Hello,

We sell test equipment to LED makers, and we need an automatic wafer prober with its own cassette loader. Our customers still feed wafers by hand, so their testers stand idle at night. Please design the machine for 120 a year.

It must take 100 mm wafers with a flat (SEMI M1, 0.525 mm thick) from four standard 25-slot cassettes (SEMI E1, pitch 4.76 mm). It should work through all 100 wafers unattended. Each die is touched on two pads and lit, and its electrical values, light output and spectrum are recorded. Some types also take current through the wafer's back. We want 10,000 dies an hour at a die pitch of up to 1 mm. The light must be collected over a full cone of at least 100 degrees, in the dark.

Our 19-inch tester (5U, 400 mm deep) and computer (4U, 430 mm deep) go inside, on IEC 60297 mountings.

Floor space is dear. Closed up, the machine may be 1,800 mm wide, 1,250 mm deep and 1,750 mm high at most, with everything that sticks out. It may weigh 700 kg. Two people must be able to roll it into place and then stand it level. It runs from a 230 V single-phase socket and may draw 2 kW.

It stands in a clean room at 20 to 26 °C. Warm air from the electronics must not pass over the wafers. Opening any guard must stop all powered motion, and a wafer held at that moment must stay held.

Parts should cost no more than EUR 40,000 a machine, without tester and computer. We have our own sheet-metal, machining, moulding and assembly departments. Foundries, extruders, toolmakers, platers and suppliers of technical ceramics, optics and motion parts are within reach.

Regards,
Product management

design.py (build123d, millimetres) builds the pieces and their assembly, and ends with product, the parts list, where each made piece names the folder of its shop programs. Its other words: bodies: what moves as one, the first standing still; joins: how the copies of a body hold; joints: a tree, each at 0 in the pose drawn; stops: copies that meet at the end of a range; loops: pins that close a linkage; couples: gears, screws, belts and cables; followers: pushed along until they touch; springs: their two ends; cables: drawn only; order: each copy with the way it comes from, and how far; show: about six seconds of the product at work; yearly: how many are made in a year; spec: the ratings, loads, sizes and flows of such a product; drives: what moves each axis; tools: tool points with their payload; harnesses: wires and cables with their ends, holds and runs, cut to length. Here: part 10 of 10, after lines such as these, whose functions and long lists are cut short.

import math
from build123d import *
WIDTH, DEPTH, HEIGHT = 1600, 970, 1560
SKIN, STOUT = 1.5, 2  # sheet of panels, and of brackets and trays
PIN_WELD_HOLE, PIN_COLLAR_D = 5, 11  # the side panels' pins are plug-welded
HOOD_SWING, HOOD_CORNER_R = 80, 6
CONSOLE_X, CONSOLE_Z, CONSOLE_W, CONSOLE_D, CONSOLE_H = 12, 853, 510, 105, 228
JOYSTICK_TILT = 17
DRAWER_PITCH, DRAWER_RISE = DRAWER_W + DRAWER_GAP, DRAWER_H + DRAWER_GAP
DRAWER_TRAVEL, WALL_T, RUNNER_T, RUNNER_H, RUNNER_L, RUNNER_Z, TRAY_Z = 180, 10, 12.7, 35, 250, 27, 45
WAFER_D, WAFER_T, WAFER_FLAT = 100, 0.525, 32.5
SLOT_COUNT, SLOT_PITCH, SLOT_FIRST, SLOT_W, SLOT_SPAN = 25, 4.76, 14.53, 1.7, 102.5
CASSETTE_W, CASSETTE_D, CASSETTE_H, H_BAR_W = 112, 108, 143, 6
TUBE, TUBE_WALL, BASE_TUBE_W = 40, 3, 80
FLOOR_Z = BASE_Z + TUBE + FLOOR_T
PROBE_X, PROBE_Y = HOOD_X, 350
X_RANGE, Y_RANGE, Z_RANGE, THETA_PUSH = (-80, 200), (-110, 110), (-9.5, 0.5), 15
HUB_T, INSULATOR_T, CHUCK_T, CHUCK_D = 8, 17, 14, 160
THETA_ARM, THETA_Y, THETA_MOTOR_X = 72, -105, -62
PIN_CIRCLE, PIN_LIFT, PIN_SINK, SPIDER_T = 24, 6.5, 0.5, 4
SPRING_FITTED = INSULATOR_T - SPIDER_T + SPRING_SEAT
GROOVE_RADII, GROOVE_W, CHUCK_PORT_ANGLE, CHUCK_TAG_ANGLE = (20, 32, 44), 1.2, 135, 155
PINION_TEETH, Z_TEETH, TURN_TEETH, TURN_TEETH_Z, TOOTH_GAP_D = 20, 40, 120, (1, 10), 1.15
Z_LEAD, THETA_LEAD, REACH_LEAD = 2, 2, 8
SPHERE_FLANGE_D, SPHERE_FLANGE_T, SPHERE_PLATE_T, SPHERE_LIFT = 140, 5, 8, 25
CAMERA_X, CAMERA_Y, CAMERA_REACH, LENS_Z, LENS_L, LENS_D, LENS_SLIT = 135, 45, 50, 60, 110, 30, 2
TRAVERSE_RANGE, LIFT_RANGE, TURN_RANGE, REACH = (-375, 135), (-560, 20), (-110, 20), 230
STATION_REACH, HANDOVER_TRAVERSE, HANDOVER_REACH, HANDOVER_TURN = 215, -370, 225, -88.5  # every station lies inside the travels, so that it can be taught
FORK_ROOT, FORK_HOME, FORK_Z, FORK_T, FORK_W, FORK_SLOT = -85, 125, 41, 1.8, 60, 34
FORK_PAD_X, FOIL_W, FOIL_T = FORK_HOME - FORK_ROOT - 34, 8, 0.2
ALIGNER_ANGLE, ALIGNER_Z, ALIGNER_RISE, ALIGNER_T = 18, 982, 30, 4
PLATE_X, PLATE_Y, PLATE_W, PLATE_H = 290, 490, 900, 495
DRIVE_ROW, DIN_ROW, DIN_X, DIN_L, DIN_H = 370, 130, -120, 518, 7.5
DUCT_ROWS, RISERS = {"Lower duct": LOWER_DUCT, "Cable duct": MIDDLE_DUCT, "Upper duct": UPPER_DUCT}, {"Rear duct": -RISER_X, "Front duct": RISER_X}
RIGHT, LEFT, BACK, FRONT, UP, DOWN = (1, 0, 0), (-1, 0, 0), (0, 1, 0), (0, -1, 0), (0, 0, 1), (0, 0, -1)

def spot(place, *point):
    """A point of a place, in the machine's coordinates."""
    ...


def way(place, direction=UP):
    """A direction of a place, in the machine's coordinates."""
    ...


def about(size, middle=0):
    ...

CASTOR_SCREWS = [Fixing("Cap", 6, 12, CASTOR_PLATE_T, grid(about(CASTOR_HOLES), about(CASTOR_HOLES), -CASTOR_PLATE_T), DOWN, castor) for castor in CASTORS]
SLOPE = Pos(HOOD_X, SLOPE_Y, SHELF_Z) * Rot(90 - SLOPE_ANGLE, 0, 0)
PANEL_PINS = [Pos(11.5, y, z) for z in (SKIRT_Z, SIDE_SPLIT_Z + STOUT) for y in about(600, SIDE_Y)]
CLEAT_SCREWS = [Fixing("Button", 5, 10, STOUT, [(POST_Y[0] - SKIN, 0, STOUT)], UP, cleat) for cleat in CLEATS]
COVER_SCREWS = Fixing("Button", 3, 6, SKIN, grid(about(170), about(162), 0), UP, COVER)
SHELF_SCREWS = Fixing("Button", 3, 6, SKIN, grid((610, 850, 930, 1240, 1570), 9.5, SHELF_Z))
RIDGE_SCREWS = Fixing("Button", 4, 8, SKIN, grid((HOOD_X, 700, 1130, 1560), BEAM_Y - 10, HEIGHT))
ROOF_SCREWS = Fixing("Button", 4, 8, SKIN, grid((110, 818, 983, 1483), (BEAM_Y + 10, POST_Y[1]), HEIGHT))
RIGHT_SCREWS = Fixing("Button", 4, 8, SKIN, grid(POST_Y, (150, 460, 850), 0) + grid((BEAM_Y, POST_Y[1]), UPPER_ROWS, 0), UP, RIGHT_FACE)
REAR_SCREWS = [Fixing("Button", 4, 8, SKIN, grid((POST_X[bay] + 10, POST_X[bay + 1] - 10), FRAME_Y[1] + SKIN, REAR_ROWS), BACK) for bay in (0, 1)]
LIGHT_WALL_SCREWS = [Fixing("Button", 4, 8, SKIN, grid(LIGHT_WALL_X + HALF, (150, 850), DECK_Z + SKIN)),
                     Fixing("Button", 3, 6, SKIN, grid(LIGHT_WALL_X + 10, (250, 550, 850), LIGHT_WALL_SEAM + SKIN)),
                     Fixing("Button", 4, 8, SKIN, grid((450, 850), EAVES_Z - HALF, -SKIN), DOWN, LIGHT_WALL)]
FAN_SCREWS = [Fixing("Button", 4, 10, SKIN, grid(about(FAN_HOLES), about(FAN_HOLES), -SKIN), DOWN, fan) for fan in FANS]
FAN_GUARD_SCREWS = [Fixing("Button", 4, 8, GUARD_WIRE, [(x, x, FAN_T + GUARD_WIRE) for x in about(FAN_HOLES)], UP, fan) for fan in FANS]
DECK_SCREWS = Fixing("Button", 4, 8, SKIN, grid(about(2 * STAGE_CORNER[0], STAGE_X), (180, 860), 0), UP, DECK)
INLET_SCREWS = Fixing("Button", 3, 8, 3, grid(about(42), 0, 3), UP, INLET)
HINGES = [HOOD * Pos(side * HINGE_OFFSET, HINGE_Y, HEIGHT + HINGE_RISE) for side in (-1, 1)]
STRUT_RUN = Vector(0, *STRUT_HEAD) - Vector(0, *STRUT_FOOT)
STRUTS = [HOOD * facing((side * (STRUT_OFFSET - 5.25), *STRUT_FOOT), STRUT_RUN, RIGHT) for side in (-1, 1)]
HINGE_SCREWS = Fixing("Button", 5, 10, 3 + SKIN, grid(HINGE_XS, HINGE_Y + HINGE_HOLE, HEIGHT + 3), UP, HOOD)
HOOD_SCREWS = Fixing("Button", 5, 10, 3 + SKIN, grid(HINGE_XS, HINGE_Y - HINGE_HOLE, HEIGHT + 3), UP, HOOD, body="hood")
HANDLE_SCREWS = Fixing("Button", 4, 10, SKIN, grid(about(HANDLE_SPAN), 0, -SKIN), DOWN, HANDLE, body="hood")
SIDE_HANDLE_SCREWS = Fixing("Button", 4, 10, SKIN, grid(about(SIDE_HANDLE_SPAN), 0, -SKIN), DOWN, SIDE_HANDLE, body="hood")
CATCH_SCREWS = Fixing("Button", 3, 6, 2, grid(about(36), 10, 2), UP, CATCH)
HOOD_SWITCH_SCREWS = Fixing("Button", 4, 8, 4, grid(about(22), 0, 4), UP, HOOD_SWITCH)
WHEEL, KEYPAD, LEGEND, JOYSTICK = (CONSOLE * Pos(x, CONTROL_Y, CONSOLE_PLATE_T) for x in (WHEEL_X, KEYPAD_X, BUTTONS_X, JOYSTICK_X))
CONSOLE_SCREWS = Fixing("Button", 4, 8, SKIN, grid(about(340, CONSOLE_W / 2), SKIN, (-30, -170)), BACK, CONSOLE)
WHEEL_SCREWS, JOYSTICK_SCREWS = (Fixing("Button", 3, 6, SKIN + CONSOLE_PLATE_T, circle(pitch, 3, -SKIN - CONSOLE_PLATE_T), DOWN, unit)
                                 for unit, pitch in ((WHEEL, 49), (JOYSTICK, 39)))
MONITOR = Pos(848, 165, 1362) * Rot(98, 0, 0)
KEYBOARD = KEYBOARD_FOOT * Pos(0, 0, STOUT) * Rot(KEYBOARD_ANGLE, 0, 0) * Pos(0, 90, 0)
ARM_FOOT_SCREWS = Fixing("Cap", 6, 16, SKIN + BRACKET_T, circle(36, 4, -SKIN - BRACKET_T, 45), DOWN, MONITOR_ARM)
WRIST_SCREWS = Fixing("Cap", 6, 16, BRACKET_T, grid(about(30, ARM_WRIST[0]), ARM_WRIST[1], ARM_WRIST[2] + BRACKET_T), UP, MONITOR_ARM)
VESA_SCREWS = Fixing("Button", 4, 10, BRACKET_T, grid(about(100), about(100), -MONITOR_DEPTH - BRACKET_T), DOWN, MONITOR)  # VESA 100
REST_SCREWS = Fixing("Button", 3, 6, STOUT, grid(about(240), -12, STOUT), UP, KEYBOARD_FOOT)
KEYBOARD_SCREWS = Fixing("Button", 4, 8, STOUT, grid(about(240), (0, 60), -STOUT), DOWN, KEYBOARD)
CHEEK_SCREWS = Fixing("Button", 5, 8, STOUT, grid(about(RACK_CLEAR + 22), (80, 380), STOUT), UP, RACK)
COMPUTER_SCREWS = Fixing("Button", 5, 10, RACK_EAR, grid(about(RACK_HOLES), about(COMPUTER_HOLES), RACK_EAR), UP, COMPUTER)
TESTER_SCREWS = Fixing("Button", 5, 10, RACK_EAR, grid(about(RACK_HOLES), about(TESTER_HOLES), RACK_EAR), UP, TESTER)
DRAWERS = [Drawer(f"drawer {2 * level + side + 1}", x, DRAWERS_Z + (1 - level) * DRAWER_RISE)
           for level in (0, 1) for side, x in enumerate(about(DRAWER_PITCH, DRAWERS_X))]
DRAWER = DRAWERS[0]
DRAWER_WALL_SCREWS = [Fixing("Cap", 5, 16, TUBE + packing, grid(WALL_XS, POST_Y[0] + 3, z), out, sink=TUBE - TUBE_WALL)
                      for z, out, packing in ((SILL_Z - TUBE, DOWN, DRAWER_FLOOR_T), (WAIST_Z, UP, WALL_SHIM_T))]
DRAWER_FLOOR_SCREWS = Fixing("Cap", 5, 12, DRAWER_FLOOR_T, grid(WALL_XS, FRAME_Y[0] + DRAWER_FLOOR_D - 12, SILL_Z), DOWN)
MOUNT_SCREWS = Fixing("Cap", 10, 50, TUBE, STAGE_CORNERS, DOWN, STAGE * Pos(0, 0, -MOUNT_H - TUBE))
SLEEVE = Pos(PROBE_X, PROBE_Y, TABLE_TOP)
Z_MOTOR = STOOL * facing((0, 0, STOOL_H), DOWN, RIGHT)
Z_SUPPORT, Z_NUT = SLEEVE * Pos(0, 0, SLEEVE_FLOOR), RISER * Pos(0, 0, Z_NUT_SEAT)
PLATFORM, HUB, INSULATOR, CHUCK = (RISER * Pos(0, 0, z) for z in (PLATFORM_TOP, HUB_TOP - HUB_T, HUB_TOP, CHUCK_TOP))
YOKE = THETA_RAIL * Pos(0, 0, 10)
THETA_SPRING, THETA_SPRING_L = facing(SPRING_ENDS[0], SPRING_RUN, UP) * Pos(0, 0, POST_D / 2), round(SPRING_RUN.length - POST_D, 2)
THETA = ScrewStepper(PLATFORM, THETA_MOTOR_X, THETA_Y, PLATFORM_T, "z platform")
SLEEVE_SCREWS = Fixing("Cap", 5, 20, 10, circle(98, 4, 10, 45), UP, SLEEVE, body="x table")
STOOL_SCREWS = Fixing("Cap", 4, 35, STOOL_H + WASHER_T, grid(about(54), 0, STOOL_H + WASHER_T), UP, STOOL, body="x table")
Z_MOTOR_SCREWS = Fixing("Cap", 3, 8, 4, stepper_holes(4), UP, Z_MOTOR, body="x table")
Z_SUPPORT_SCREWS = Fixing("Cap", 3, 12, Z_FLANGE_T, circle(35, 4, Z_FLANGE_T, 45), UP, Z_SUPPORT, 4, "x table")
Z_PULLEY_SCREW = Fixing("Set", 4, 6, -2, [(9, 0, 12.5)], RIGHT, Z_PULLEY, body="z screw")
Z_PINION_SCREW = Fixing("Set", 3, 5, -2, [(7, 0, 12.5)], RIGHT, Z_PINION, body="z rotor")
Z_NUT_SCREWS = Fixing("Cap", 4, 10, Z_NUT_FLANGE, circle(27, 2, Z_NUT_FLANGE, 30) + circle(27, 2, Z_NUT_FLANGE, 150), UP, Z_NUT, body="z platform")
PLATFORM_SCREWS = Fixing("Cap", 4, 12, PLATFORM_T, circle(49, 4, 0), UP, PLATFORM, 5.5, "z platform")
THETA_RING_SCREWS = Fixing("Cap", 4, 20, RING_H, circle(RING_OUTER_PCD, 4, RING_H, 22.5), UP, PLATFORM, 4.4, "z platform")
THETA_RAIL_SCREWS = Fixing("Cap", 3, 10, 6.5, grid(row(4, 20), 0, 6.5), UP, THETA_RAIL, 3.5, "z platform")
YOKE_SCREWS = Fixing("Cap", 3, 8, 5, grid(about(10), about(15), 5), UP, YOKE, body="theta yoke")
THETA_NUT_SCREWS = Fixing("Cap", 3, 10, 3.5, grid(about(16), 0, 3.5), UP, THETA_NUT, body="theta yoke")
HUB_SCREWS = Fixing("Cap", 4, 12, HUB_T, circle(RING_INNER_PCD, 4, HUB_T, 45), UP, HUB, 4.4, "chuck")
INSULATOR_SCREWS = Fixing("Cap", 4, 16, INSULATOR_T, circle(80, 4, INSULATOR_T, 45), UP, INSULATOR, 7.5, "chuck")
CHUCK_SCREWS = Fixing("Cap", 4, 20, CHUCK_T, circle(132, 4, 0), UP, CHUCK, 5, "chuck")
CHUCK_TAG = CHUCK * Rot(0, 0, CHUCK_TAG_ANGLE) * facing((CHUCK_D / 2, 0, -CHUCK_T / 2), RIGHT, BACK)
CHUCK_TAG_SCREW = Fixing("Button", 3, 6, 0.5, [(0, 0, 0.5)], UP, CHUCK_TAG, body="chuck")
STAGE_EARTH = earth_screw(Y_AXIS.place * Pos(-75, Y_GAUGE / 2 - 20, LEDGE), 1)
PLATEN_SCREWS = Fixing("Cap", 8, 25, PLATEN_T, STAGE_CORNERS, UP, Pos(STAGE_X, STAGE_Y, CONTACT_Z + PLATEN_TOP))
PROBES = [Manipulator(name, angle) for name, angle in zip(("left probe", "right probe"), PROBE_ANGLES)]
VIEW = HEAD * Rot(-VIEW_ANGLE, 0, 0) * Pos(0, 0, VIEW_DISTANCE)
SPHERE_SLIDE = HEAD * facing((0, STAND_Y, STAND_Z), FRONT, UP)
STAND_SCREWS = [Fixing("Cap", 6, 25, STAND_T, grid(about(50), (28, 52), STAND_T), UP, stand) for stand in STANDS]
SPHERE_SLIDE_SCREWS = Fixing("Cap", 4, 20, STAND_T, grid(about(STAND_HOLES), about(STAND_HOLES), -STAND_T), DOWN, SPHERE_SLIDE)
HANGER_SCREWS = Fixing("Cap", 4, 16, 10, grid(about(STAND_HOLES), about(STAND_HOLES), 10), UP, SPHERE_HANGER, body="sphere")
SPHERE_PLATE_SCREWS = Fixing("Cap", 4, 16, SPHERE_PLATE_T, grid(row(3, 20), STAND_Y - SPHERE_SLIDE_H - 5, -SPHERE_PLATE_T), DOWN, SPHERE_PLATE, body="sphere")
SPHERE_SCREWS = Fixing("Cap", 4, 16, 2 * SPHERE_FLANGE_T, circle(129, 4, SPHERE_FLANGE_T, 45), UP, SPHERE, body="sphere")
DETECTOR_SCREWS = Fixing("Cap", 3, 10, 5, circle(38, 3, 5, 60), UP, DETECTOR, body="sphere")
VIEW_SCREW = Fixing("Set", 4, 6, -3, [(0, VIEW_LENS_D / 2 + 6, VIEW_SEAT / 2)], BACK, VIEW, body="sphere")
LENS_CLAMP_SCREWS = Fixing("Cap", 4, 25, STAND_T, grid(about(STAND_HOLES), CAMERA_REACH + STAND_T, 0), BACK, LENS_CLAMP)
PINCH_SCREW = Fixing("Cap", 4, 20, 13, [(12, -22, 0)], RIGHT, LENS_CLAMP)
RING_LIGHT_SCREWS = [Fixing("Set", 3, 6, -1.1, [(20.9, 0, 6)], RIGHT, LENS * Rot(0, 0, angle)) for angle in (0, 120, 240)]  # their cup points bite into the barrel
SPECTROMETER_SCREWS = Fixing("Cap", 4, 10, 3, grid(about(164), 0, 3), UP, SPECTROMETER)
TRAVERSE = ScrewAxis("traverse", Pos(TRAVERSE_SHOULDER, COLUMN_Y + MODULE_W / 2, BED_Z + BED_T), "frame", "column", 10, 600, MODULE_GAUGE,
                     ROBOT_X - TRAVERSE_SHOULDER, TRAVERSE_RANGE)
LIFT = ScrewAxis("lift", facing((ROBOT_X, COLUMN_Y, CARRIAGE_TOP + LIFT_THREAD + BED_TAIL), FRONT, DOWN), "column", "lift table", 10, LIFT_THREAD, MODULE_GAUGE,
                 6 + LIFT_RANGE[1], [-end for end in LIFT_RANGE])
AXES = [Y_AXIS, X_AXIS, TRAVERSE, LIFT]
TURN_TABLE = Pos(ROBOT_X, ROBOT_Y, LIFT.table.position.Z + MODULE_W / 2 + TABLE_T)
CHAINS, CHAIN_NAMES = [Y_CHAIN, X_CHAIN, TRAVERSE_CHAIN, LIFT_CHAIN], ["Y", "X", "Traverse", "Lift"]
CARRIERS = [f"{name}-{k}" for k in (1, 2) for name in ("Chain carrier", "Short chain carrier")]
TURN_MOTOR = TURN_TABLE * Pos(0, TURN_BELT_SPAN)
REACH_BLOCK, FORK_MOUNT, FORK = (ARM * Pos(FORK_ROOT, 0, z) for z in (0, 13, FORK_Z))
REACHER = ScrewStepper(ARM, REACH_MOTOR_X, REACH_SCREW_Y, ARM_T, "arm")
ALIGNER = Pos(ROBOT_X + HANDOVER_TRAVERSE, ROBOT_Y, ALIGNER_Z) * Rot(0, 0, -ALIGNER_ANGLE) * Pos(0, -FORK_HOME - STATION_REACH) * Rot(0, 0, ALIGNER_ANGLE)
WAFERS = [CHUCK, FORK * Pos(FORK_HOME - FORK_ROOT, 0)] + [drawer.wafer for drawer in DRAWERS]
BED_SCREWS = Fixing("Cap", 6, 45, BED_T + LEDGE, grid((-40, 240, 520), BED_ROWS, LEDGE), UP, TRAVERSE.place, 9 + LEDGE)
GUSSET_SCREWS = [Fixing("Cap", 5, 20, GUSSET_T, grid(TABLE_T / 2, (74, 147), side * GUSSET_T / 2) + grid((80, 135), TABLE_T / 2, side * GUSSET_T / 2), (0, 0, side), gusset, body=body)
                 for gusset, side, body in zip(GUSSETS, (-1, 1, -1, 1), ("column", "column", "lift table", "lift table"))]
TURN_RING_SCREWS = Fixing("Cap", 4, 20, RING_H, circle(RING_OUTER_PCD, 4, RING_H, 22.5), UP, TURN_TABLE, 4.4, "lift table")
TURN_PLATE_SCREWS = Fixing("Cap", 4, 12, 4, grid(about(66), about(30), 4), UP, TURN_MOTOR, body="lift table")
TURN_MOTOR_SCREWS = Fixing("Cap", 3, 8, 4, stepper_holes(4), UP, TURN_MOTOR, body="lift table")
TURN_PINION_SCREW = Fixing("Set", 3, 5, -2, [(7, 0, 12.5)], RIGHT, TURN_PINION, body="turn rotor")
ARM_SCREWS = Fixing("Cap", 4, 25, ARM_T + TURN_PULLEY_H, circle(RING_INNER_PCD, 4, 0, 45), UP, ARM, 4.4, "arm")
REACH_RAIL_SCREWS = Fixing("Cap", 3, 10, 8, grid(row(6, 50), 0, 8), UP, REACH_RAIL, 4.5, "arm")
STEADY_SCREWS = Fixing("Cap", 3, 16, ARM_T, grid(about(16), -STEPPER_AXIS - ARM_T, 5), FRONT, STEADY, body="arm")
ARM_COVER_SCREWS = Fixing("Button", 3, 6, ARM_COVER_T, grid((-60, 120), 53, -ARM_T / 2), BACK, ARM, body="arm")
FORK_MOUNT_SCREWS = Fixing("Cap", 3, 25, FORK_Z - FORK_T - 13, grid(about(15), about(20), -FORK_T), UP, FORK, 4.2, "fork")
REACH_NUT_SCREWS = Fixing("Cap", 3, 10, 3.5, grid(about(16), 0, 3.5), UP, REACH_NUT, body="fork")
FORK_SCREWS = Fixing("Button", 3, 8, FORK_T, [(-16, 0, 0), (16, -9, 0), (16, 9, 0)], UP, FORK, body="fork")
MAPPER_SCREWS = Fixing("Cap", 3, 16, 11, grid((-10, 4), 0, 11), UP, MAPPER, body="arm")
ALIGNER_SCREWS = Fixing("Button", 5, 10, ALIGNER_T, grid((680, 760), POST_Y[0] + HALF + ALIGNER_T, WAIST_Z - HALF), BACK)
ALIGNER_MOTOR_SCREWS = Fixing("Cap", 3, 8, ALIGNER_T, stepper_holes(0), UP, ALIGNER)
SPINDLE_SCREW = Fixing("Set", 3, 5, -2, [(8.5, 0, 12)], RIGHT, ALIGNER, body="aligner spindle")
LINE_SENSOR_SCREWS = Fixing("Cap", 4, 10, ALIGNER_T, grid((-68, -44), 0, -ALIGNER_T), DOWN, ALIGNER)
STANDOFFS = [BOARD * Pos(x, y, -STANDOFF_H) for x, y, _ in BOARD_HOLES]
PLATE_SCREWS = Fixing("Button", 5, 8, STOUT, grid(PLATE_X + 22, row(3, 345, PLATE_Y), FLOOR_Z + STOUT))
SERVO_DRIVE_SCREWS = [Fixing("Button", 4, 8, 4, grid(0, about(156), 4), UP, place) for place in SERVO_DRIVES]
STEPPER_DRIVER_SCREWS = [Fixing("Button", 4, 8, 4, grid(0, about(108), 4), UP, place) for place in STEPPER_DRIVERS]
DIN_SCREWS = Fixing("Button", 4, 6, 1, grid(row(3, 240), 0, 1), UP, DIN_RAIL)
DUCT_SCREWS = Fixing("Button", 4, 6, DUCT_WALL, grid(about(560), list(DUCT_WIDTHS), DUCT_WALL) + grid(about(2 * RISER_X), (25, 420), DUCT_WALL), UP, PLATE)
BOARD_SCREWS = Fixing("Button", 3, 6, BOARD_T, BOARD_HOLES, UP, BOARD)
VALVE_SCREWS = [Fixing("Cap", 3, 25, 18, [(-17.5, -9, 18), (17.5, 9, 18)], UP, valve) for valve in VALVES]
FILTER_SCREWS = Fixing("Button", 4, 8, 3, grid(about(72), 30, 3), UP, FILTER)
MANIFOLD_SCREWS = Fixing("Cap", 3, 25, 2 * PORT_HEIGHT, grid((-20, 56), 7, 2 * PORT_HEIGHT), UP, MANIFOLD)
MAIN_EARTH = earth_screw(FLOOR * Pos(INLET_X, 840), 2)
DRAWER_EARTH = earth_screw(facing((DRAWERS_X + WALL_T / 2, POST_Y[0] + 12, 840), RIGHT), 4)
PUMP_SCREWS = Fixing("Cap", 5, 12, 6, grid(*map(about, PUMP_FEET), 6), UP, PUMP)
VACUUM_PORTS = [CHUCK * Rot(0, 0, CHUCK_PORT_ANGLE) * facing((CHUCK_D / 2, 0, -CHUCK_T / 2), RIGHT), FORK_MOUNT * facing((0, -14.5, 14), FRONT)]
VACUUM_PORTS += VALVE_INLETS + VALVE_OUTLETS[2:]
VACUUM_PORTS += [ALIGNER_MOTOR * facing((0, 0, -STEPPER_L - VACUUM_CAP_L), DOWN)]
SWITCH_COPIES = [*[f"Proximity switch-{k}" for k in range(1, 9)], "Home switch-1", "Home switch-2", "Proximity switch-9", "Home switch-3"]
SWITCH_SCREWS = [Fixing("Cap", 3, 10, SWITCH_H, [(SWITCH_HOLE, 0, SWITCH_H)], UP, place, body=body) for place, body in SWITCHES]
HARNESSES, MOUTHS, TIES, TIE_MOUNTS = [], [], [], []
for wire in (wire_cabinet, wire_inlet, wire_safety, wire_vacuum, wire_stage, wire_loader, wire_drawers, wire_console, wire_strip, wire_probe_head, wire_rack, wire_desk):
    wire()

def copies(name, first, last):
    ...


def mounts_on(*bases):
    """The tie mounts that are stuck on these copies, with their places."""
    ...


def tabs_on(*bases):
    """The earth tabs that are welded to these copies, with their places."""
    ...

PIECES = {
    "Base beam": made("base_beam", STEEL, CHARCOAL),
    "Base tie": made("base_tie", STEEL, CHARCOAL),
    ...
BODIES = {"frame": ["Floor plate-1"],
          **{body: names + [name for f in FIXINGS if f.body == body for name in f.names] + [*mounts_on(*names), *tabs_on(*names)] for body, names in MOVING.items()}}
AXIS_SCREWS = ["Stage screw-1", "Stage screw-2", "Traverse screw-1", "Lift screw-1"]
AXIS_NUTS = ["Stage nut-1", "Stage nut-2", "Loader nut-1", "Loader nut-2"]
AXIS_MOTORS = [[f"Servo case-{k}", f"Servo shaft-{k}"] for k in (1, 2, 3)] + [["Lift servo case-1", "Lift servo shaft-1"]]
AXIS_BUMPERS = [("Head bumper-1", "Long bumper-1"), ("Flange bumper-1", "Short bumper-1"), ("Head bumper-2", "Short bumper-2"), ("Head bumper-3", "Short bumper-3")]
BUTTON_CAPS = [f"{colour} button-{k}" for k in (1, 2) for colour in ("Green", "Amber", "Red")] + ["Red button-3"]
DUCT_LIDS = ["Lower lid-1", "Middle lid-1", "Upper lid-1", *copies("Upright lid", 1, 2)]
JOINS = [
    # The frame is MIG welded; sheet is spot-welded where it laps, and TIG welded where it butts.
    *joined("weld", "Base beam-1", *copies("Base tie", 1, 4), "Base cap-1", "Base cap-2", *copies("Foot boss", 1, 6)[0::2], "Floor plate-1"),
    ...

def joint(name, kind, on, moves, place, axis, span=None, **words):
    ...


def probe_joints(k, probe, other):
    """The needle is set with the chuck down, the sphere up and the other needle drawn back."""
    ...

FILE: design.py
# The bought monitor arm, castors, cam locks, keys and buttons move as sold, and have no joints here
JOINTS = [
    joint("stage y", "slide", "frame", "saddle", SLEEVE, BACK, Y_RANGE, after={"chuck z": -1}),
    joint("stage x", "slide", "saddle", "x table", SLEEVE, RIGHT, X_RANGE, after={"chuck z": -1}),
    joint("chuck z", "slide", "x table", "z platform", SLEEVE, UP, Z_RANGE, after={"left probe z": 1, "right probe z": 1}),
    joint("theta push", "slide", "z platform", "theta yoke", YOKE, RIGHT, about(2 * THETA_PUSH), after={"chuck z": -1}),
    joint("theta", "hinge", "z platform", "chuck", HUB, UP),
    joint("lift pins", "slide", "chuck", "pins", INSULATOR, UP, (0, PIN_LIFT)),
    joint("wafer", "slide", "chuck", "wafer", CHUCK, FRONT, (0, (CHUCK_D + WAFER_D) / 2), loose=True),  # it lies on the chuck, held by vacuum, and leaves on the pins
    joint("traverse", "slide", "frame", "column", TRAVERSE.table, RIGHT, TRAVERSE_RANGE),
    joint("lift", "slide", "column", "lift table", LIFT.table, LEFT, LIFT_RANGE),
    joint("turn", "hinge", "lift table", "arm", TURN_TABLE, UP, TURN_RANGE),
    joint("reach", "slide", "arm", "fork", REACH_BLOCK, RIGHT, (0, REACH)),
    joint("aligner", "hinge", "frame", "aligner spindle", ALIGNER, UP),
    *[joint(axis.rotor, "hinge", axis.fixed, axis.rotor, axis.screw, UP) for axis in AXES],
    joint("z screw", "hinge", "x table", "z screw", Z_SUPPORT, UP),
    joint("z rotor", "hinge", "x table", "z rotor", Z_MOTOR, DOWN),
    joint("theta screw", "hinge", "z platform", "theta screw", THETA.motor, UP),
    joint("turn rotor", "hinge", "lift table", "turn rotor", TURN_MOTOR, UP),
    joint("reach screw", "hinge", "arm", "reach screw", REACHER.motor, UP),
    *probe_joints(1, *PROBES),
    *probe_joints(2, *PROBES[::-1]),
    joint("sphere", "slide", "frame", "sphere", SPHERE_SLIDE, RIGHT, (0, SPHERE_LIFT), holds_by=["Sphere slide base-1", "Sphere slide table-1"]),
    joint("hood", "hinge", "frame", "hood", HINGES[0], LEFT, (0, HOOD_SWING), holds_by=["Gas spring rod-1", "Gas spring tube-1"]),
    joint("strut swing", "hinge", "frame", "strut rods", STRUTS[0], RIGHT),
    joint("strut stroke", "slide", "strut rods", "strut tubes", STRUTS[0], UP),
    joint("hand wheel", "hinge", "frame", "hand wheel", WHEEL, UP, holds_by=["Hand wheel case-1", "Hand wheel dial-1"]),
    joint("joystick", "ball", "frame", "joystick", JOYSTICK * Pos(0, 0, 2), UP, about(2 * JOYSTICK_TILT), holds_by=["Joystick base-1", "Joystick lever-1"]),
    *[joint(drawer.body, "slide", "frame", drawer.body, drawer.tray, FRONT, (0, DRAWER_TRAVEL), holds_by=[f"Runner slide-{2 * k}", f"Runner channel-{2 * k}"])
      for k, drawer in enumerate(DRAWERS, 1)],
]
STOPS = [
    {"joint": "hood", "at": HOOD_SWING, "between": ["Hinge moving leaf-1", "Hinge fixed leaf-1"]},
    *[{"joint": f"drawer {k}", "at": end, "between": [f"Runner slide-{2 * k}", f"Runner channel-{2 * k}"]} for k in (1, 2, 3, 4) for end in (0, DRAWER_TRAVEL)],
]
LOOPS = [
    {"between": ["strut tubes", "hood"], "at": spot(STRUTS[0], 0, 0, STRUT_RUN.length), "axis": list(RIGHT)},
    {"between": ["theta yoke", "chuck"], "type": "slot", "at": spot(HUB, 0, -THETA_ARM, -2.5), "axis": list(UP), "along": list(BACK)},
]
COUPLES = [
    *[{"follows": axis.rotor, "drive": axis.name, "ratio": sense * 360 / axis.lead, "between": [screw, nut], "unit": True}
      for axis, sense, screw, nut in zip(AXES, (1, -1, -1, 1), AXIS_SCREWS, AXIS_NUTS)],
    {"follows": "z screw", "drive": "chuck z", "ratio": -360 / Z_LEAD, "between": ["Z screw-1", "Z nut-1"], "unit": True},
    {"follows": "theta screw", "drive": "theta push", "ratio": -360 / THETA_LEAD, "between": ["Theta screw-1", "Lead nut-1"], "unit": True},
    {"follows": "reach screw", "drive": "reach", "ratio": -360 / REACH_LEAD, "between": ["Reach screw-1", "Lead nut-2"], "unit": True},
    {"follows": "z rotor", "drive": "z screw", "ratio": Z_TEETH / PINION_TEETH, "between": ["Pinion-1", "Z pulley-1"], "belt": "Z belt-1"},
    {"follows": "turn rotor", "drive": "turn", "ratio": TURN_TEETH / PINION_TEETH, "between": ["Pinion-2", "Turn pulley-1"], "belt": "Turn belt-1"},
]
FOLLOWERS = [{"joint": "lift pins", "between": ["Pin spider-1", "Z screw-1"], "toward": -1}]
SPRINGS = [{"copy": "Spider spring-1", "from": ["pins", spot(INSULATOR, 0, 0, SPIDER_T)], "to": ["chuck", spot(INSULATOR, 0, 0, SPIDER_T + SPRING_FITTED)]},
           {"copy": "Theta spring-1", "from": ["chuck", spot(THETA_SPRING)], "to": ["z platform", spot(THETA_SPRING, 0, 0, THETA_SPRING_L)]}]
# Without current, the Z stepper's detent (0.015 Nm) and the bearings' preload (0.004 Nm) hold the chuck, whose weight asks 0.005 Nm of the motor.
DRIVES = [{"joint": name, "by": motor, "rated": rated, "peak": peak, "speed": speed, "brake": name == "lift"} for name, motor, rated, peak, speed in (
    ("stage y", AXIS_MOTORS[0], 700, 2100, 200),
    ("stage x", AXIS_MOTORS[1], 700, 2100, 200),
    ("chuck z", ["Stepper case-1", "Stepper shaft-1"], 400, 1000, 20),
    ("theta push", ["Screw stepper case-1", "Theta screw-1"], 100, 250, 15),
    ("traverse", AXIS_MOTORS[2], 350, 1050, 400),
    ("lift", AXIS_MOTORS[3], 700, 2100, 300),
    ("turn", ["Stepper case-2", "Stepper shaft-2"], 1.5, 2.4, 180),
    ("reach", ["Screw stepper case-2", "Reach screw-1"], 50, 120, 150),
    ("aligner", ["Hollow stepper case-1", "Hollow stepper shaft-1"], 0.25, 0.42, 360))]

# ---------------------------------------------------------------- order of assembly
def put(side, travel, *names):
    return {"put": list(names), "from": list(side), "travel": travel}


def fasten(*fixings):
    return [put(f.out, f.reach + 2, *f.names) for f in fixings]


def via(step, *moves):
    """A step whose way out goes on by further moves."""
    return {"put": step["put"], "path": [[step["travel"] * v for v in step["from"]], *map(list, moves)]}


def group(name, first, *steps):
    return {"group": name, "steps": [{"put": first if isinstance(first, list) else [first]}, *steps]}


def belt_step(name):
    return {"put": [name], "in_place": "wound"}  # the endless belt is looped over its pulleys before the motor is drawn back


def fitting_steps(*numbers):
    return [put(way(VACUUM_PORTS[k - 1]), 8, f"Hose fitting-{k}") for k in numbers]


def mount_steps(*bases):
    return [put(way(face), 8, name) for name, face in mounts_on(*bases).items()]


def tab_steps(*bases):
    return [put(way(face), 8, name) for name, face in tabs_on(*bases).items()]


def switch_steps(*numbers):
    return [step for k in numbers for step in (put(SWITCH_SCREWS[k - 1].out, 20, SWITCH_COPIES[k - 1]), *fasten(SWITCH_SCREWS[k - 1]))]


def axis_steps(k, table):
    """Rails, screw, motor and table of a servo axis, on its bed."""
    axis, n = AXES[k], k + 1
    up, tail, head = (way(axis.place, side) for side in (UP, RIGHT, LEFT))
    length = axis.span[1] - axis.span[0]
    return [put(up, 30, *copies(("Stage rail", "Stage rail", "Traverse rail", "Lift rail")[k], *((3, 4) if k == 1 else (1, 2)))), *fasten(axis.rail_screws),
            put(tail, length, *copies("Guide block", 4 * n - 3, 4 * n)), *switch_steps(2 * n - 1, 2 * n),
            group(axis.rotor, [AXIS_SCREWS[k], AXIS_NUTS[k]], put(tail, length, f"Nut housing-{n}"), *fasten(axis.nut_screws),
                  put(head, 90, AXIS_BUMPERS[k][0]), put(tail, 90, AXIS_BUMPERS[k][1]),
                  put(head, 70, f"Fixed support-{n}", f"Fixed support rings-{n}"), put(head, 40, f"Screw lock nut-{n}"), put(head, 30, f"Coupling-{n}"),
                  put(tail, 30, f"Floating support-{n}", f"Floating support ring-{n}"), put(tail, 20, f"Circlip-{n}")),
            put(up, 80, "@" + axis.rotor), *fasten(axis.support_screws), put(head, 20, f"Motor plate-{n}"), *fasten(axis.plate_screws),
            put(head, 120, *AXIS_MOTORS[k]), *fasten(axis.motor_screws),
            group(axis.name + " table", table, put(way(axis.place, DOWN), 10, *copies("Limit dog", 2 * n - 1, 2 * n))),
            put(up, 40, f"@{axis.name} table"), *fasten(axis.block_screws, axis.housing_screws)]


def chain_steps(k):
    """Tray, drag chain and carrier of a servo axis."""
    chain, name = CHAINS[k], CHAIN_NAMES[k]
    tray = [put(chain.out, 30, f"{name} chain tray-1"), *fasten(chain.tray_screws)] if k else []
    tabs = tab_steps(CARRIERS[k])
    carrier = [group(f"{name} carrier", CARRIERS[k], *tabs), put(chain.out, 60, f"@{name} carrier")] if tabs else [put(chain.out, 60, CARRIERS[k])]
    return [*tray, *carrier, *fasten(chain.carrier_screws), group(f"{name} chain", f"{name} chain-1", put(chain.up, 30, f"Chain bracket-{k + 1}")),
            put(chain.out, 70, f"@{name} chain"), *fasten(chain.screws, chain.end_screws)]


def gusset_steps(left, right):
    return [put(LEFT, 30, f"Gusset-{left}"), put(RIGHT, 30, f"Gusset-{right}"), put(LEFT, 30, *copies("Dowel", 2 * left - 1, 2 * left)),
            put(RIGHT, 30, *copies("Dowel", 2 * right - 1, 2 * right)), *fasten(*GUSSET_SCREWS[left - 1:right])]


def probe_steps(k, probe):
    inward = way(probe.place, LEFT)
    return [group(f"lever {k}", f"Sensor leaf-{k}", put(UP, 20, f"Needle clamp-{k}")),
            group(f"needle arm {k}", f"Probe bracket-{k}", put(inward, 30, f"Height slide base-{k}", f"Height slide table-{k}"), *fasten(probe.slide_screws),
                  put(inward, 30, f"Probe arm-{k}"), *fasten(probe.arm_screws), put(DOWN, 20, f"Sensor block-{k}"), *fasten(probe.sensor_screws),
                  put(DOWN, 20, f"@lever {k}"), *fasten(probe.leaf_screws),
                  put(inward, 20, f"Needle-{k}"), *fasten(probe.needle_screw), put(way(probe.place, BACK), 20, f"Sensor contact-{k}"), *fasten(probe.contact_screws)),
            group(probe.name, f"Probe base-{k}", put(UP, 30, *[f"Cross slide {part}-{k}" for part in ("base", "middle", "top")]), *fasten(probe.stage_screws),
                  put(UP, 70, f"@needle arm {k}"), *fasten(probe.bracket_screws)),
            put(UP, 60, "@" + probe.name), *fasten(probe.base_screws)]


def drawer_steps(k, drawer):
    left, right = 2 * k - 1, 2 * k
    return [put(RIGHT, 30, f"Runner channel-{left}"), put(LEFT, 30, f"Runner channel-{right}"), *fasten(*drawer.wall_screws),
            put(way(drawer.lock), 30, f"Guard lock-{k}"), *fasten(drawer.lock_screws),
            group(drawer.body, f"Drawer front-{k}", put(BACK, 30, f"Drawer tray-{k}"), via(*tab_steps(f"Drawer tray-{k}"), (0, 0, -60)),
                  put(UP, 20, f"Guard key-{k}"), put(FRONT, 30, f"Flush pull-{k}", *[f"Lamp plate-{k - 1}"] * (k > 1)),
                  put(FRONT, 30, *copies("Drawer lamp", left, right)), put(LEFT, 30, f"Runner slide-{left}"), put(RIGHT, 30, f"Runner slide-{right}"),
                  *fasten(*drawer.tray_screws), put(UP, 30, f"Cassette nest-{k}"), *fasten(drawer.nest_screws),
                  put(UP, 30, f"Cassette-{k}"), put(BACK, CASSETTE_D + 10, f"Wafer-{k + 2}"))]


def button_steps(numbers, out, *moves):
    inward = [-v for v in out]
    return [step for k in numbers for step in (put(out, 40, f"Button bezel-{k}", BUTTON_CAPS[k - 1]), via(put(inward, 60, f"Contact block-{k}"), *moves))]


def side_panel_steps(name, k, *pulls):
    """A side panel is set on its pins and tilted in. Its cams, which are fitted before and then turned, come last."""
    pair = [copies(part, k, k + 1) for part in ("Panel pin", "Lock barrel", "Lock nut", "Lock cam")]
    tilt = {"at": spot(PANEL_PINS[k - 1], -PIN_COLLAR_D / 2, 0, -STOUT), "axis": list(FRONT), "angle": 2.5}
    return [group(name.lower(), name + "-1", put(DOWN, 20, *pair[0]), put(LEFT, 40, *pair[1], *pulls), put(RIGHT, 30, *pair[2]), *tab_steps(name + "-1")),
            {"put": ["@" + name.lower()], "turn": tilt, "path": [[0, 0, 9], [-100, 0, 0]]}, via(put(RIGHT, 60, *pair[3]), (0, DEPTH, 0))]


FRAME_STEPS = [
    {"put": ["Base beam-1"]}, put(BACK, 50, *copies("Base tie", 1, 4)), put(BACK, 50, "Base beam-2"),
    put(LEFT, 20, "Base cap-1", "Base cap-3"), put(RIGHT, 20, "Base cap-2", "Base cap-4"), put(DOWN, 50, *copies("Foot boss", 1, 6)),
    put(UP, 50, "Floor plate-1"), put(UP, 50, *copies("Front post", 1, 3), *copies("Rear post", 1, 3), *copies("Lacing post", 1, 3)),
    put(UP, 50, "Rack shroud-1", *copies("Bed pad", 1, 2)),
    put(FRONT, 60, "Prober rail-1", "Prober rail-2", "Drawer sill-1", "Drawer rail-1"), put(BACK, 60, *copies("Prober rail", 3, 5), "Loader rail-1", "Loader rail-2"),
    put(UP, 60, "Stage bearer-1", "Stage bearer-2", "Side rail-4"), put(LEFT, 60, "Side rail-1", "Side rail-2"), put(RIGHT, 60, "Side rail-3"),
    put(UP, 60, "Upper post-1", "Upper post-2"), put(UP, 60, "Roof beam-1"), put(UP, 60, *copies("Roof rail", 1, 3)),
    put(FRONT, 60, "Strut hanger-1", "Strut hanger-2"), put(LEFT, 30, *copies("Lock keeper", 1, 4)), put(UP, 50, *copies("Bearer sleeve", 1, 4)),
    put(UP, 60, "Catch bracket-1"), via(put(UP, 20, "Shroud lid-1"), (-20, 0, 0), (0, -DEPTH, 0)), *tab_steps("Floor plate-1", "Rear post-1", "Strut hanger-1"),
    *[step for k in range(1, 7) for step in (group(f"foot {k}", [f"Levelling foot-{k}", f"Foot pad-{k}"], put(UP, 60, f"Foot nut-{k}")), put(DOWN, 60, f"@foot {k}"))],
    *[put(DOWN, 60, f"Castor fork-{k}", f"Castor wheel-{k}") for k in (1, 2, 3, 4)],
    *[via(put(DOWN, 14, *f.names[k::2]), (0, side * 10, 0), (0, 0, -FLOOR_Z)) for f in CASTOR_SCREWS for k, side in ((0, -1), (1, 1))],
    via(put(UP, 20, "Deck sheet-1"), (50, 0, 0), (0, -DEPTH, 0)), *fasten(DECK_SCREWS), put(UP, 20, *copies("Deck grommet", 1, 3), "Deck grommet-8"),
]
STAGE_STEPS = [
    group("z sleeve", "Z sleeve-1", put(UP, 70, "Z support-1", "Z support rings-1"), *fasten(Z_SUPPORT_SCREWS), put(UP, 90, "Z screw-1"),
          put(DOWN, 30, "Z lock nut-1"), put(DOWN, 30, "Z pulley-1"), *fasten(Z_PULLEY_SCREW), put(UP, 60, "Z bush-1"),
          put(UP, 60, "Z column-1"), put(UP, 50, "Z nut-1"), *fasten(Z_NUT_SCREWS), put(UP, 30, "Z lock nut-2")),
    group("z motor", "Motor stool-1", put(UP, 40, "Stepper case-1", "Stepper shaft-1"), *fasten(Z_MOTOR_SCREWS), put(DOWN, 30, "Pinion-1"), *fasten(Z_PINION_SCREW)),
    group("theta drive", "Z platform-1", put(DOWN, 30, "Z guide bush-1"), put(UP, 20, "Theta rail-1", "Stepper plate-1"), *fasten(THETA_RAIL_SCREWS, THETA.plate_screws),
          *switch_steps(9, 10), put(RIGHT, 80, "Theta block-1"), put(UP, 20, "Theta yoke-1"), *fasten(YOKE_SCREWS), put(LEFT, 110, "Screw stepper case-1", "Theta screw-1"),
          *fasten(THETA.motor_screws), put(RIGHT, 50, "Lead nut-1"), *fasten(THETA_NUT_SCREWS), put(UP, 20, "Platform post-1"), put(UP, 20, "Theta spring-1")),
    group("hub", "Theta hub-1", put(DOWN, 20, "Theta pin-1", "Hub post-1")),
    group("spider", "Pin spider-1", put(DOWN, 35, *copies("Lift pin", 1, 3))),
    group("stage", "Stage base-1", put(DOWN, 40, *copies("Rubber mount", 1, 4)), put(UP, 20, "Lead duct-1"), *axis_steps(0, "Saddle-1"), *axis_steps(1, "X table-1"),
          *chain_steps(0), *chain_steps(1),
          put(UP, 30, "@z sleeve"), *fasten(SLEEVE_SCREWS), put(UP, 30, "@z motor"), belt_step("Z belt-1"), put(UP, 10, *copies("Stool washer", 1, 2)),
          *fasten(STOOL_SCREWS), put(UP, 30, "Z guide post-1"), put(UP, 50, "@theta drive"), *fasten(PLATFORM_SCREWS),
          put(UP, 50, "Roller ring outer-1", "Roller ring inner-1"), *fasten(THETA_RING_SCREWS), put(UP, 50, "@hub"), *fasten(HUB_SCREWS),
          put(UP, 50, "Chuck insulator-1"), *fasten(INSULATOR_SCREWS), put(UP, 70, "@spider"), put(UP, 30, "Spider spring-1"), put(UP, 30, "Chuck-1"), *fasten(CHUCK_SCREWS),
          put(way(CHUCK_TAG), 10, "Chuck tag-1"), *fasten(CHUCK_TAG_SCREW), *fitting_steps(1), put(UP, 20, "Wafer-1")),
    via(put(UP, 20, "@stage"), (40, 0, 0), (0, 0, 270), (0, -DEPTH, 0)), via(*fasten(MOUNT_SCREWS), (0, 0, -60), (-700, 0, 0)),
]
HEAD_STEPS = [
    via(put(UP, 290, "Lower light wall-1"), (0, -DEPTH, 0)), via(put(LEFT, 30, "Upper light wall-1"), (0, 0, -50), (0, -DEPTH, 0)), *fasten(*LIGHT_WALL_SCREWS),
    put(FRONT, 70, "Front light stop-1"), put(BACK, 50, "Rear light stop-1"),
    *mount_steps("Lower light wall-1", "Upper light wall-1"), put(UP, 30, *copies("Pillar", 1, 4)), put(UP, 30, "Probe plate-1"), *fasten(PLATEN_SCREWS),
    *probe_steps(1, PROBES[0]), *probe_steps(2, PROBES[1]),
    group("sphere", "Optics stand-1", put(FRONT, 30, "Sphere slide base-1", "Sphere slide table-1"), *fasten(SPHERE_SLIDE_SCREWS),
          put(FRONT, 30, "Sphere hanger-1"), *fasten(HANGER_SCREWS), put(DOWN, 40, "Sphere plate-1"), *fasten(SPHERE_PLATE_SCREWS),
          put(UP, 60, "Lower sphere shell-1"), put(UP, 60, "Lower sphere liner-1"), put(UP, 60, "Upper sphere liner-1"), put(UP, 60, "Upper sphere shell-1"),
          *fasten(SPHERE_SCREWS), put(UP, 40, "Sphere baffle-1"), put(UP, 30, "Detector-1"), *fasten(DETECTOR_SCREWS),
          put(way(VIEW), 30, "Needle lens-1"), via(put(VIEW_SCREW.out, 16, *VIEW_SCREW.names), (100, 0, 0)), put(way(VIEW), 20, "Camera-2")),
    group("camera", "Optics stand-2", put(FRONT, 30, "Lens clamp-1"), *fasten(LENS_CLAMP_SCREWS), put(UP, 100, "Lens-1"), *fasten(PINCH_SCREW),
          put(UP, 20, "Camera-1"), put(DOWN, 30, "Ring light-1"), *fasten(*RING_LIGHT_SCREWS)),
    put(UP, 130, "@sphere"), put(UP, 130, "@camera"), *fasten(*STAND_SCREWS), put(UP, 30, "Spectrometer-1"), *fasten(SPECTROMETER_SCREWS),
]
LOADER_STEPS = [
    group("turn motor", "Turn motor plate-1", put(DOWN, 40, "Stepper case-2", "Stepper shaft-2"), *fasten(TURN_MOTOR_SCREWS), put(UP, 30, "Pinion-2"), *fasten(TURN_PINION_SCREW)),
    group("fork", "Fork-1", put(DOWN, 10, "Fork foil-1")),
    group("reach motor", "Stepper plate-2", put(BACK, 310, "Screw stepper case-2", "Reach screw-1"), *fasten(REACHER.motor_screws)),
    group("arm", "Turn table-1", put(UP, 30, "Roller ring outer-2", "Roller ring inner-2"), *fasten(TURN_RING_SCREWS), *switch_steps(11), put(UP, 30, "Turn pulley-1"),
          put(UP, 60, "@turn motor"), belt_step("Turn belt-1"), *fasten(TURN_PLATE_SCREWS), put(UP, 30, "Arm plate-1"), *fasten(ARM_SCREWS),
          put(UP, 40, "Reach rail-1", "Turn flag-1"), *fasten(REACH_RAIL_SCREWS), *switch_steps(12), put(FRONT, 290, "Reach block-1"),
          put(UP, 40, "Fork mount-1"), *fasten(FORK_MOUNT_SCREWS), put(BACK, 15, "Lead nut-2"), *fasten(REACH_NUT_SCREWS),
          put(BACK, 310, "@reach motor"), *fasten(REACHER.plate_screws), put(FRONT, 30, "Screw steady-1"), *fasten(STEADY_SCREWS),
          put(RIGHT, 50, "Arm cover-1"), *fasten(ARM_COVER_SCREWS), put(UP, 20, "Mapping sensor-1", "O ring-1"), *fasten(MAPPER_SCREWS),
          put(UP, 20, "@fork"), *fasten(FORK_SCREWS), *fitting_steps(2)),
    group("lift", "Lift column-1", *axis_steps(3, "Lift plate-1"), put(FRONT, 60, "@arm"), *gusset_steps(3, 4), *chain_steps(3)),
    group("traverse", "Traverse bed-1", *axis_steps(2, "Carriage plate-1"), *chain_steps(2)),
    via(put(UP, 20, "@traverse"), (0, -30, 0), (WIDTH, 0, 0)), *fasten(BED_SCREWS), via(put(UP, 60, "@lift"), (0, 125, 0), (0, 0, HEIGHT)),
    *gusset_steps(1, 2), put(UP, 20, "Wafer-2"),
    group("aligner", "Aligner bracket-1", put(DOWN, 40, "Hollow stepper case-1", "Hollow stepper shaft-1"), *fasten(ALIGNER_MOTOR_SCREWS),
          *fitting_steps(7), put(UP, 10, "O ring-2"), put(UP, 30, "Aligner spindle-1", "Line sensor-1"), *fasten(SPINDLE_SCREW, LINE_SENSOR_SCREWS)),
    put(UP, 60, "@aligner"), via(*fasten(ALIGNER_SCREWS), (0, 0, -100), (0, -200, 0)),
    group("drawer walls", "Drawer floor-1", put(UP, 20, *copies("Drawer wall", 1, 3)), *fasten(DRAWER_FLOOR_SCREWS)),
    via(put(BACK, 60, "@drawer walls"), (WIDTH / 2, 0, 0)), put(FRONT, 40, *copies("Wall shim", 1, 3)), *fasten(*DRAWER_WALL_SCREWS),
    put(RIGHT, 5, "Toothed washer-3"), *fasten(DRAWER_EARTH),
    *[step for k, drawer in enumerate(DRAWERS, 1) for step in drawer_steps(k, drawer)],
]
ELECTRIC_STEPS = [
    group("electrics", "Electrics plate-1",
          put(LEFT, 30, *copies("Servo drive", 1, 4), *copies("Stepper driver", 1, 5), "DIN rail-1", *copies("Standoff", 1, len(STANDOFFS)), *copies("Vacuum valve", 1, 3)),
          *fasten(DIN_SCREWS), put(BACK, DIN_L, "Breaker-1", "Branch fuse-1", "Contactor-1", "Contactor-2", "Safety relay-1", "Power supply-1", "Power supply-2", "Terminal strip-1"),
          *[put(LEFT, 100, *[name + "-1" for name in ducts]) for ducts in (DUCT_ROWS, RISERS)], put(LEFT, 100, *copies("Deck grommet", 4, 6)),
          *fasten(*SERVO_DRIVE_SCREWS, *STEPPER_DRIVER_SCREWS, DUCT_SCREWS, *VALVE_SCREWS), put(LEFT, 30, "Interface board-1"), *fasten(BOARD_SCREWS),
          *fitting_steps(3, 4, 5, 6), put(UP, 8, *copies("Twin fitting", 1, 2)),
          put(LEFT, 30, "Vacuum filter-1", "Vacuum manifold-1"), *fasten(FILTER_SCREWS, MANIFOLD_SCREWS)),
    put(BACK, DEPTH, "@electrics"), via(*fasten(PLATE_SCREWS), (22, 0, 0), (0, DEPTH, 0)),
    put(UP, 20, *copies("Pump mount", 1, 4)), via(put(UP, 5, "Vacuum pump-1"), (0, 450, 0)), *fasten(PUMP_SCREWS),
    group("left cheek", "Left rack cheek-1", put(BACK, 10, *copies("Clinch nut", 1, 4)), put(RIGHT, 30, "Rack rail-1", "Rack rail-2")),
    group("right cheek", "Right rack cheek-1", put(BACK, 10, *copies("Clinch nut", 5, 8)), put(LEFT, 30, "Rack rail-3", "Rack rail-4")),
    put(FRONT, 470, "@left cheek"), put(FRONT, 470, "@right cheek"),
    *[via(put(UP, 10, *CHEEK_SCREWS.names[k:k + 2]), (side * 100, 0, 0), (0, -DEPTH, 0)) for k, side in ((0, 1), (2, -1))],
    put(FRONT, 470, "Computer-1", "Computer window-1", "Computer lamp window-1", "Computer lock-1"),
    put(FRONT, 440, "Tester-1", "Tester display-1", "Tester readout-1", "Tester switch-1", "Tester keys-1"),
    *fasten(COMPUTER_SCREWS, TESTER_SCREWS),
    *mount_steps("Floor plate-1", "Front duct-1", "Electrics plate-1", "Deck sheet-1", "Front post-1", "Prober rail-2", "Stage base-1", "X table-1", "Chuck insulator-1"),
    put(UP, 5, "Toothed washer-1"), *fasten(STAGE_EARTH),
]
WIRING_STEPS = [
    put(UP, 30, "Hood switch-1", "Hood catch-1"), *fasten(HOOD_SWITCH_SCREWS, CATCH_SCREWS), put(DOWN, 30, "Cable bush-1"),
    *mount_steps("Prober rail-1", "Front post-2", "Drawer rail-1", "Lift column-1", "Gusset-2", "Aligner bracket-1", "Optics stand-1", "Optics stand-2"),
    via(*mount_steps("Gusset-4"), (0, -DEPTH, 0)), put(UP, 5, "Toothed washer-2"), *fasten(MAIN_EARTH),
]
SKIN_STEPS = [
    group("lower front", "Lower front panel-1", put(BACK, 30, *copies("Panel cleat", 1, 6), "Switch well-1", "Rack reveal-1"), *button_steps((4, 5, 6), FRONT),
          put(FRONT, 70, "Vacuum switch-1", "Vacuum switch-2"), *mount_steps("Lower front panel-1")),
    put(FRONT, 120, "@lower front"), *fasten(*CLEAT_SCREWS[:6]), *[put(FRONT, 290, "@" + drawer.body) for drawer in DRAWERS],
    group("console", "Console shell-1", put(LEFT, 20, "Console end-1"), put(RIGHT, 20, "Console end-2"), put(BACK, 20, "Console back-1"),
          *mount_steps("Console shell-1"), put(UP, 20, "Console plate-1"), put(UP, 40, "Hand wheel case-1", "Hand wheel dial-1"), put(UP, 40, "Joystick base-1", "Joystick lever-1"),
          *[via(step, (0, 0, -60), (0, 120, 0)) for step in fasten(WHEEL_SCREWS, JOYSTICK_SCREWS)],
          put(UP, 20, "Keypad-1", "Key mat-1"), put(UP, 20, "Legend plate-1"), *button_steps((1, 2, 3), UP, (0, 120, 0))),
    group("upper front", "Upper front panel-1", put(BACK, 30, *copies("Panel cleat", 7, 10), "Panel cleat-15", "Light lip-1"), put(FRONT, 20, "Deck grommet-7"),
          put(FRONT, 30, "@console"), *fasten(CONSOLE_SCREWS),
          put(FRONT, 30, "Stop guard-1", "Service cover-1"), put(FRONT, 70, "Stop button-1"), put(BACK, 30, "Stop contacts-1"), *fasten(COVER_SCREWS)),
    put(FRONT, 120, "@upper front"), *[via(step, (0, 40, 0), (-150, 0, 0)) for step in fasten(*CLEAT_SCREWS[6:8])], *fasten(*CLEAT_SCREWS[8:10]),
    via(*fasten(CLEAT_SCREWS[14]), (0, 0, -30), (0, 28, 0), (-600, 0, 0)),
    group("left wall", "Left wall-1", put(RIGHT, 30, *copies("Panel cleat", 11, 14)), put(LEFT, 30, "Flush pull-7", "Flush pull-8")),
    put(LEFT, 60, "@left wall"), *[via(step, (TUBE, 0, 0), (0, DEPTH, 0)) for step in fasten(*CLEAT_SCREWS[10:14])],
    group("right panel", "Right panel-1", put(LEFT, 30, *copies("Panel stiffener", 4, 5), "Air filter-1")),
    put(RIGHT, 30, "@right panel"), *fasten(RIGHT_SCREWS), put(RIGHT, 30, "Flush pull-9", "Flush pull-10"),
    put(UP, 500, "Shelf panel-1"), *fasten(SHELF_SCREWS, RIDGE_SCREWS), put(way(SLOPE), 30, "Hood seal-1", "Grommet-1"),
    *button_steps([7], way(SLOPE), (0, DEPTH, 0)),

    group("monitor", ["Monitor arm foot-1", "Monitor arm link-1"], put(UP, 30, "Monitor bracket-1"), *fasten(WRIST_SCREWS),
          put(way(MONITOR), 30, "Monitor-1", "Monitor screen-1"), *fasten(VESA_SCREWS)),
    via(put(UP, 5, "@monitor"), (0, -250, 0)), via(put(DOWN, 20, "Arm backing plate-1"), (50, 0, 0), (0, DEPTH, 0)), *fasten(ARM_FOOT_SCREWS),
    group("keyboard", "Keyboard rest-1", put(way(KEYBOARD), 30, "Keyboard-1", "Keyboard keys-1"), *fasten(KEYBOARD_SCREWS)),
    via(put(UP, 5, "@keyboard"), (0, -250, 0)), *fasten(REST_SCREWS),
    *[via(put(LEFT, 100, lid), (0, 0, rise), (-PLATE_X, 0, 0)) for lid, rise in zip(DUCT_LIDS, (0, 0, -40))],
    via(put(LEFT, 10, DUCT_LIDS[3]), (0, DEPTH, 0)), via(put(LEFT, 10, DUCT_LIDS[4]), (0, 40, 0), (-90, 0, 0), (0, DEPTH, 0)),
    *side_panel_steps("Lower side panel", 1, "Flush pull-5", "Flush pull-6"), *side_panel_steps("Upper side panel", 3),
    group("hood", "Hood shell-1", put(LEFT, 20, "Left hood cheek-1"), put(RIGHT, 20, "Right hood cheek-1"),
          put(DOWN, 30, "Hinge pad-1"), put(DOWN, 30, "Hood lug-1", "Hood lug-2"), via(*tab_steps("Hood lug-1"), (0, 100, 0)),
          put(FRONT, 30, "Hood handle-1"), put(LEFT, 30, "Side handle-1"),
          *fasten(HANDLE_SCREWS, SIDE_HANDLE_SCREWS), put(BACK, 30, "Hood magnet-1")),
    put(FRONT, 350, "@hood"), *[put(UP, 30, f"Hinge fixed leaf-{k}", f"Hinge moving leaf-{k}") for k in (1, 2)], *fasten(HINGE_SCREWS, HOOD_SCREWS),
    put(RIGHT, 20, "Gas spring rod-1", "Gas spring tube-1"), put(RIGHT, 25, "Strut pin-1", "Strut pin-3"),  # they go on with the hood open
    put(LEFT, 20, "Gas spring rod-2", "Gas spring tube-2"), put(LEFT, 25, "Strut pin-2", "Strut pin-4"),
    group("roof", "Roof panel-1", put(DOWN, 30, *copies("Panel stiffener", 6, 8))), put(UP, 30, "@roof"), *fasten(ROOF_SCREWS),
    group("rear panel", "Prober rear panel-1", put(FRONT, 30, "Panel stiffener-1"), *tab_steps("Prober rear panel-1"), put(FRONT, 30, "Fan-1", "Fan-2"), *fasten(*FAN_SCREWS),
          put(FRONT, 30, "Fan guard-1", "Fan guard-2"), *fasten(*FAN_GUARD_SCREWS), put(BACK, 40, "Mains inlet-1", "Main switch-1"), *fasten(INLET_SCREWS),
          *mount_steps("Prober rear panel-1"), put(FRONT, 30, "Main switch contacts-1")),
    group("loader rear", "Loader rear panel-1", put(FRONT, 30, *copies("Panel stiffener", 2, 3))),
    put(BACK, 60, "@rear panel"), put(BACK, 60, "@loader rear"), *fasten(*REAR_SCREWS), put(BACK, 30, *copies("Flush pull", 11, 14)),
]
ORDER = FRAME_STEPS + STAGE_STEPS + ELECTRIC_STEPS + HEAD_STEPS + LOADER_STEPS + WIRING_STEPS + SKIN_STEPS

# ---------------------------------------------------------------- product
PICK_Z = round(spot(DRAWER.cassette, 0, 0, SLOT_FIRST + 6 * SLOT_PITCH - WAFER_T / 2)[2] - FORK.position.Z, 2)
HANDOVER = spot(TURN_TABLE * Pos(HANDOVER_TRAVERSE, 0) * Rot(0, 0, HANDOVER_TURN), 0, -FORK_HOME - HANDOVER_REACH, 0)
SHOW = [
    {"move": {"hood": HOOD_SWING, "drawer 2": DRAWER_TRAVEL, "chuck z": -3}, "seconds": 1.5},
    {"move": {"drawer 2": 0, "traverse": -DRAWER_PITCH / 2, "lift": PICK_Z, "stage x": CAMERA_X, "stage y": CAMERA_Y}, "seconds": 1},
    {"move": {"reach": STATION_REACH, "theta push": 8}, "seconds": 1.6},
    {"move": {"reach": 0, "theta push": 0, "stage x": -30, "stage y": -20}, "seconds": 1.6},
    {"move": {"lift": 0, "chuck z": 0}, "seconds": 1},
    {"move": {"traverse": HANDOVER_TRAVERSE, "turn": -ALIGNER_ANGLE, "chuck z": -1}, "seconds": 0.7},
    {"move": {"reach": STATION_REACH, "stage x": 0}, "seconds": 1.6},
    {"move": {"aligner": 360, "chuck z": 0}, "seconds": 1},
    {"move": {"reach": 0, "chuck z": -1}, "seconds": 1.6},
    {"move": {"turn": HANDOVER_TURN, "stage x": 30, "stage y": 20}, "seconds": 0.6},
    {"move": {"chuck z": 0}, "seconds": 0.3},
    {"move": {"chuck z": -3}, "seconds": 0.3},
    {"move": {"stage x": round(HANDOVER[0] - PROBE_X, 1), "stage y": round(HANDOVER[1] - PROBE_Y, 1)}, "seconds": 1},
]

product = {
    "name": "Automatic LED wafer prober",
    "yearly": 120,
    "pieces": PIECES,
    "bodies": BODIES,
    "joins": JOINS,
    "joints": JOINTS,
    "stops": STOPS,
    "loops": LOOPS,
    "couples": COUPLES,
    "followers": FOLLOWERS,
    "springs": SPRINGS,
    "drives": DRIVES,
    "tools": [{"on": "Chuck-1", "at": spot(CHUCK), "payload_kg": 2}, {"on": "Fork-1", "at": spot(WAFERS[1]), "payload_kg": 0.1}],
    # 230 V 10 A, from the C20 inlet through the main switch and the breaker (harnesses Main switch, Inlet, Mains): computer and tester (Rack mains), the logic supply;
    #   through a 1 A fuse the pump and the monitor (Desk); through two contactors in series the motor supply and the four servo drives (Y, X, Traverse and Lift drive mains).
    # 24 V 5 A logic supply: the safety relay (Stop button, Hood switch, the four guard locks, the reset button, both contactors' coils and mirror contacts) and, fused
    #   at 2 A, the interface board. That feeds limit and home switches (Stage, Loader), the locks' solenoids, one at a time, lamps and line sensor (Drawers and aligner),
    #   Console, Switch strip, Valves, Fans and the ring light (Probe head). Both cameras and the spectrometer hang on the computer's USB.
    # 24 V 5 A motor supply: the five stepper drivers, and through the board the lift's brake and the tester's interlock input: at a stop the brake falls in and the needles go dead.
    # Motors: Y and X servos, Z and theta steppers by harness Stage; traverse and lift servos, turn and reach steppers by Loader; the aligner's by Drawers and aligner.
    # Vacuum -60 kPa: pump, filter, manifold, and a valve each for chuck (Stage), fork (Loader) and aligner; the first two have a vacuum switch.
    "cables": [],
    "harnesses": [harness.table for harness in HARNESSES],
    "order": ORDER,
    "show": SHOW,
    "spec": {
        "size": [WIDTH + 22, DEPTH + CONSOLE_D + 32, HEIGHT + 20],  # over the side handle, the console, the main switch and the hinges
        "grams": 550000,
        "volts": 230, "watts": 1500, "wafer": WAFER_D, "range_c": [20, 26],
        "flows": [{"of": "vacuum", "bar": -0.6, "in": spot(port, 0, 0, 8), "out": mouth, "bore": bore} for port, mouth, bore in (
            (VACUUM_PORTS[0], spot(CHUCK, GROOVE_RADII[1], 0, -0.25), 0.5),
            (VACUUM_PORTS[1], spot(FORK, FORK_PAD_X, 0, -0.5), 0.7),
            (VACUUM_PORTS[6], spot(ALIGNER, 0, 0, ALIGNER_RISE - 1), 2.5))],
        "mates": [["Chuck-1", "wafer chuck 150"], ["Cassette-1", "wafer slots 100"], ["Monitor bracket-1", "VESA 100"], ["Tester-1", "rack 19"]],
    },
}
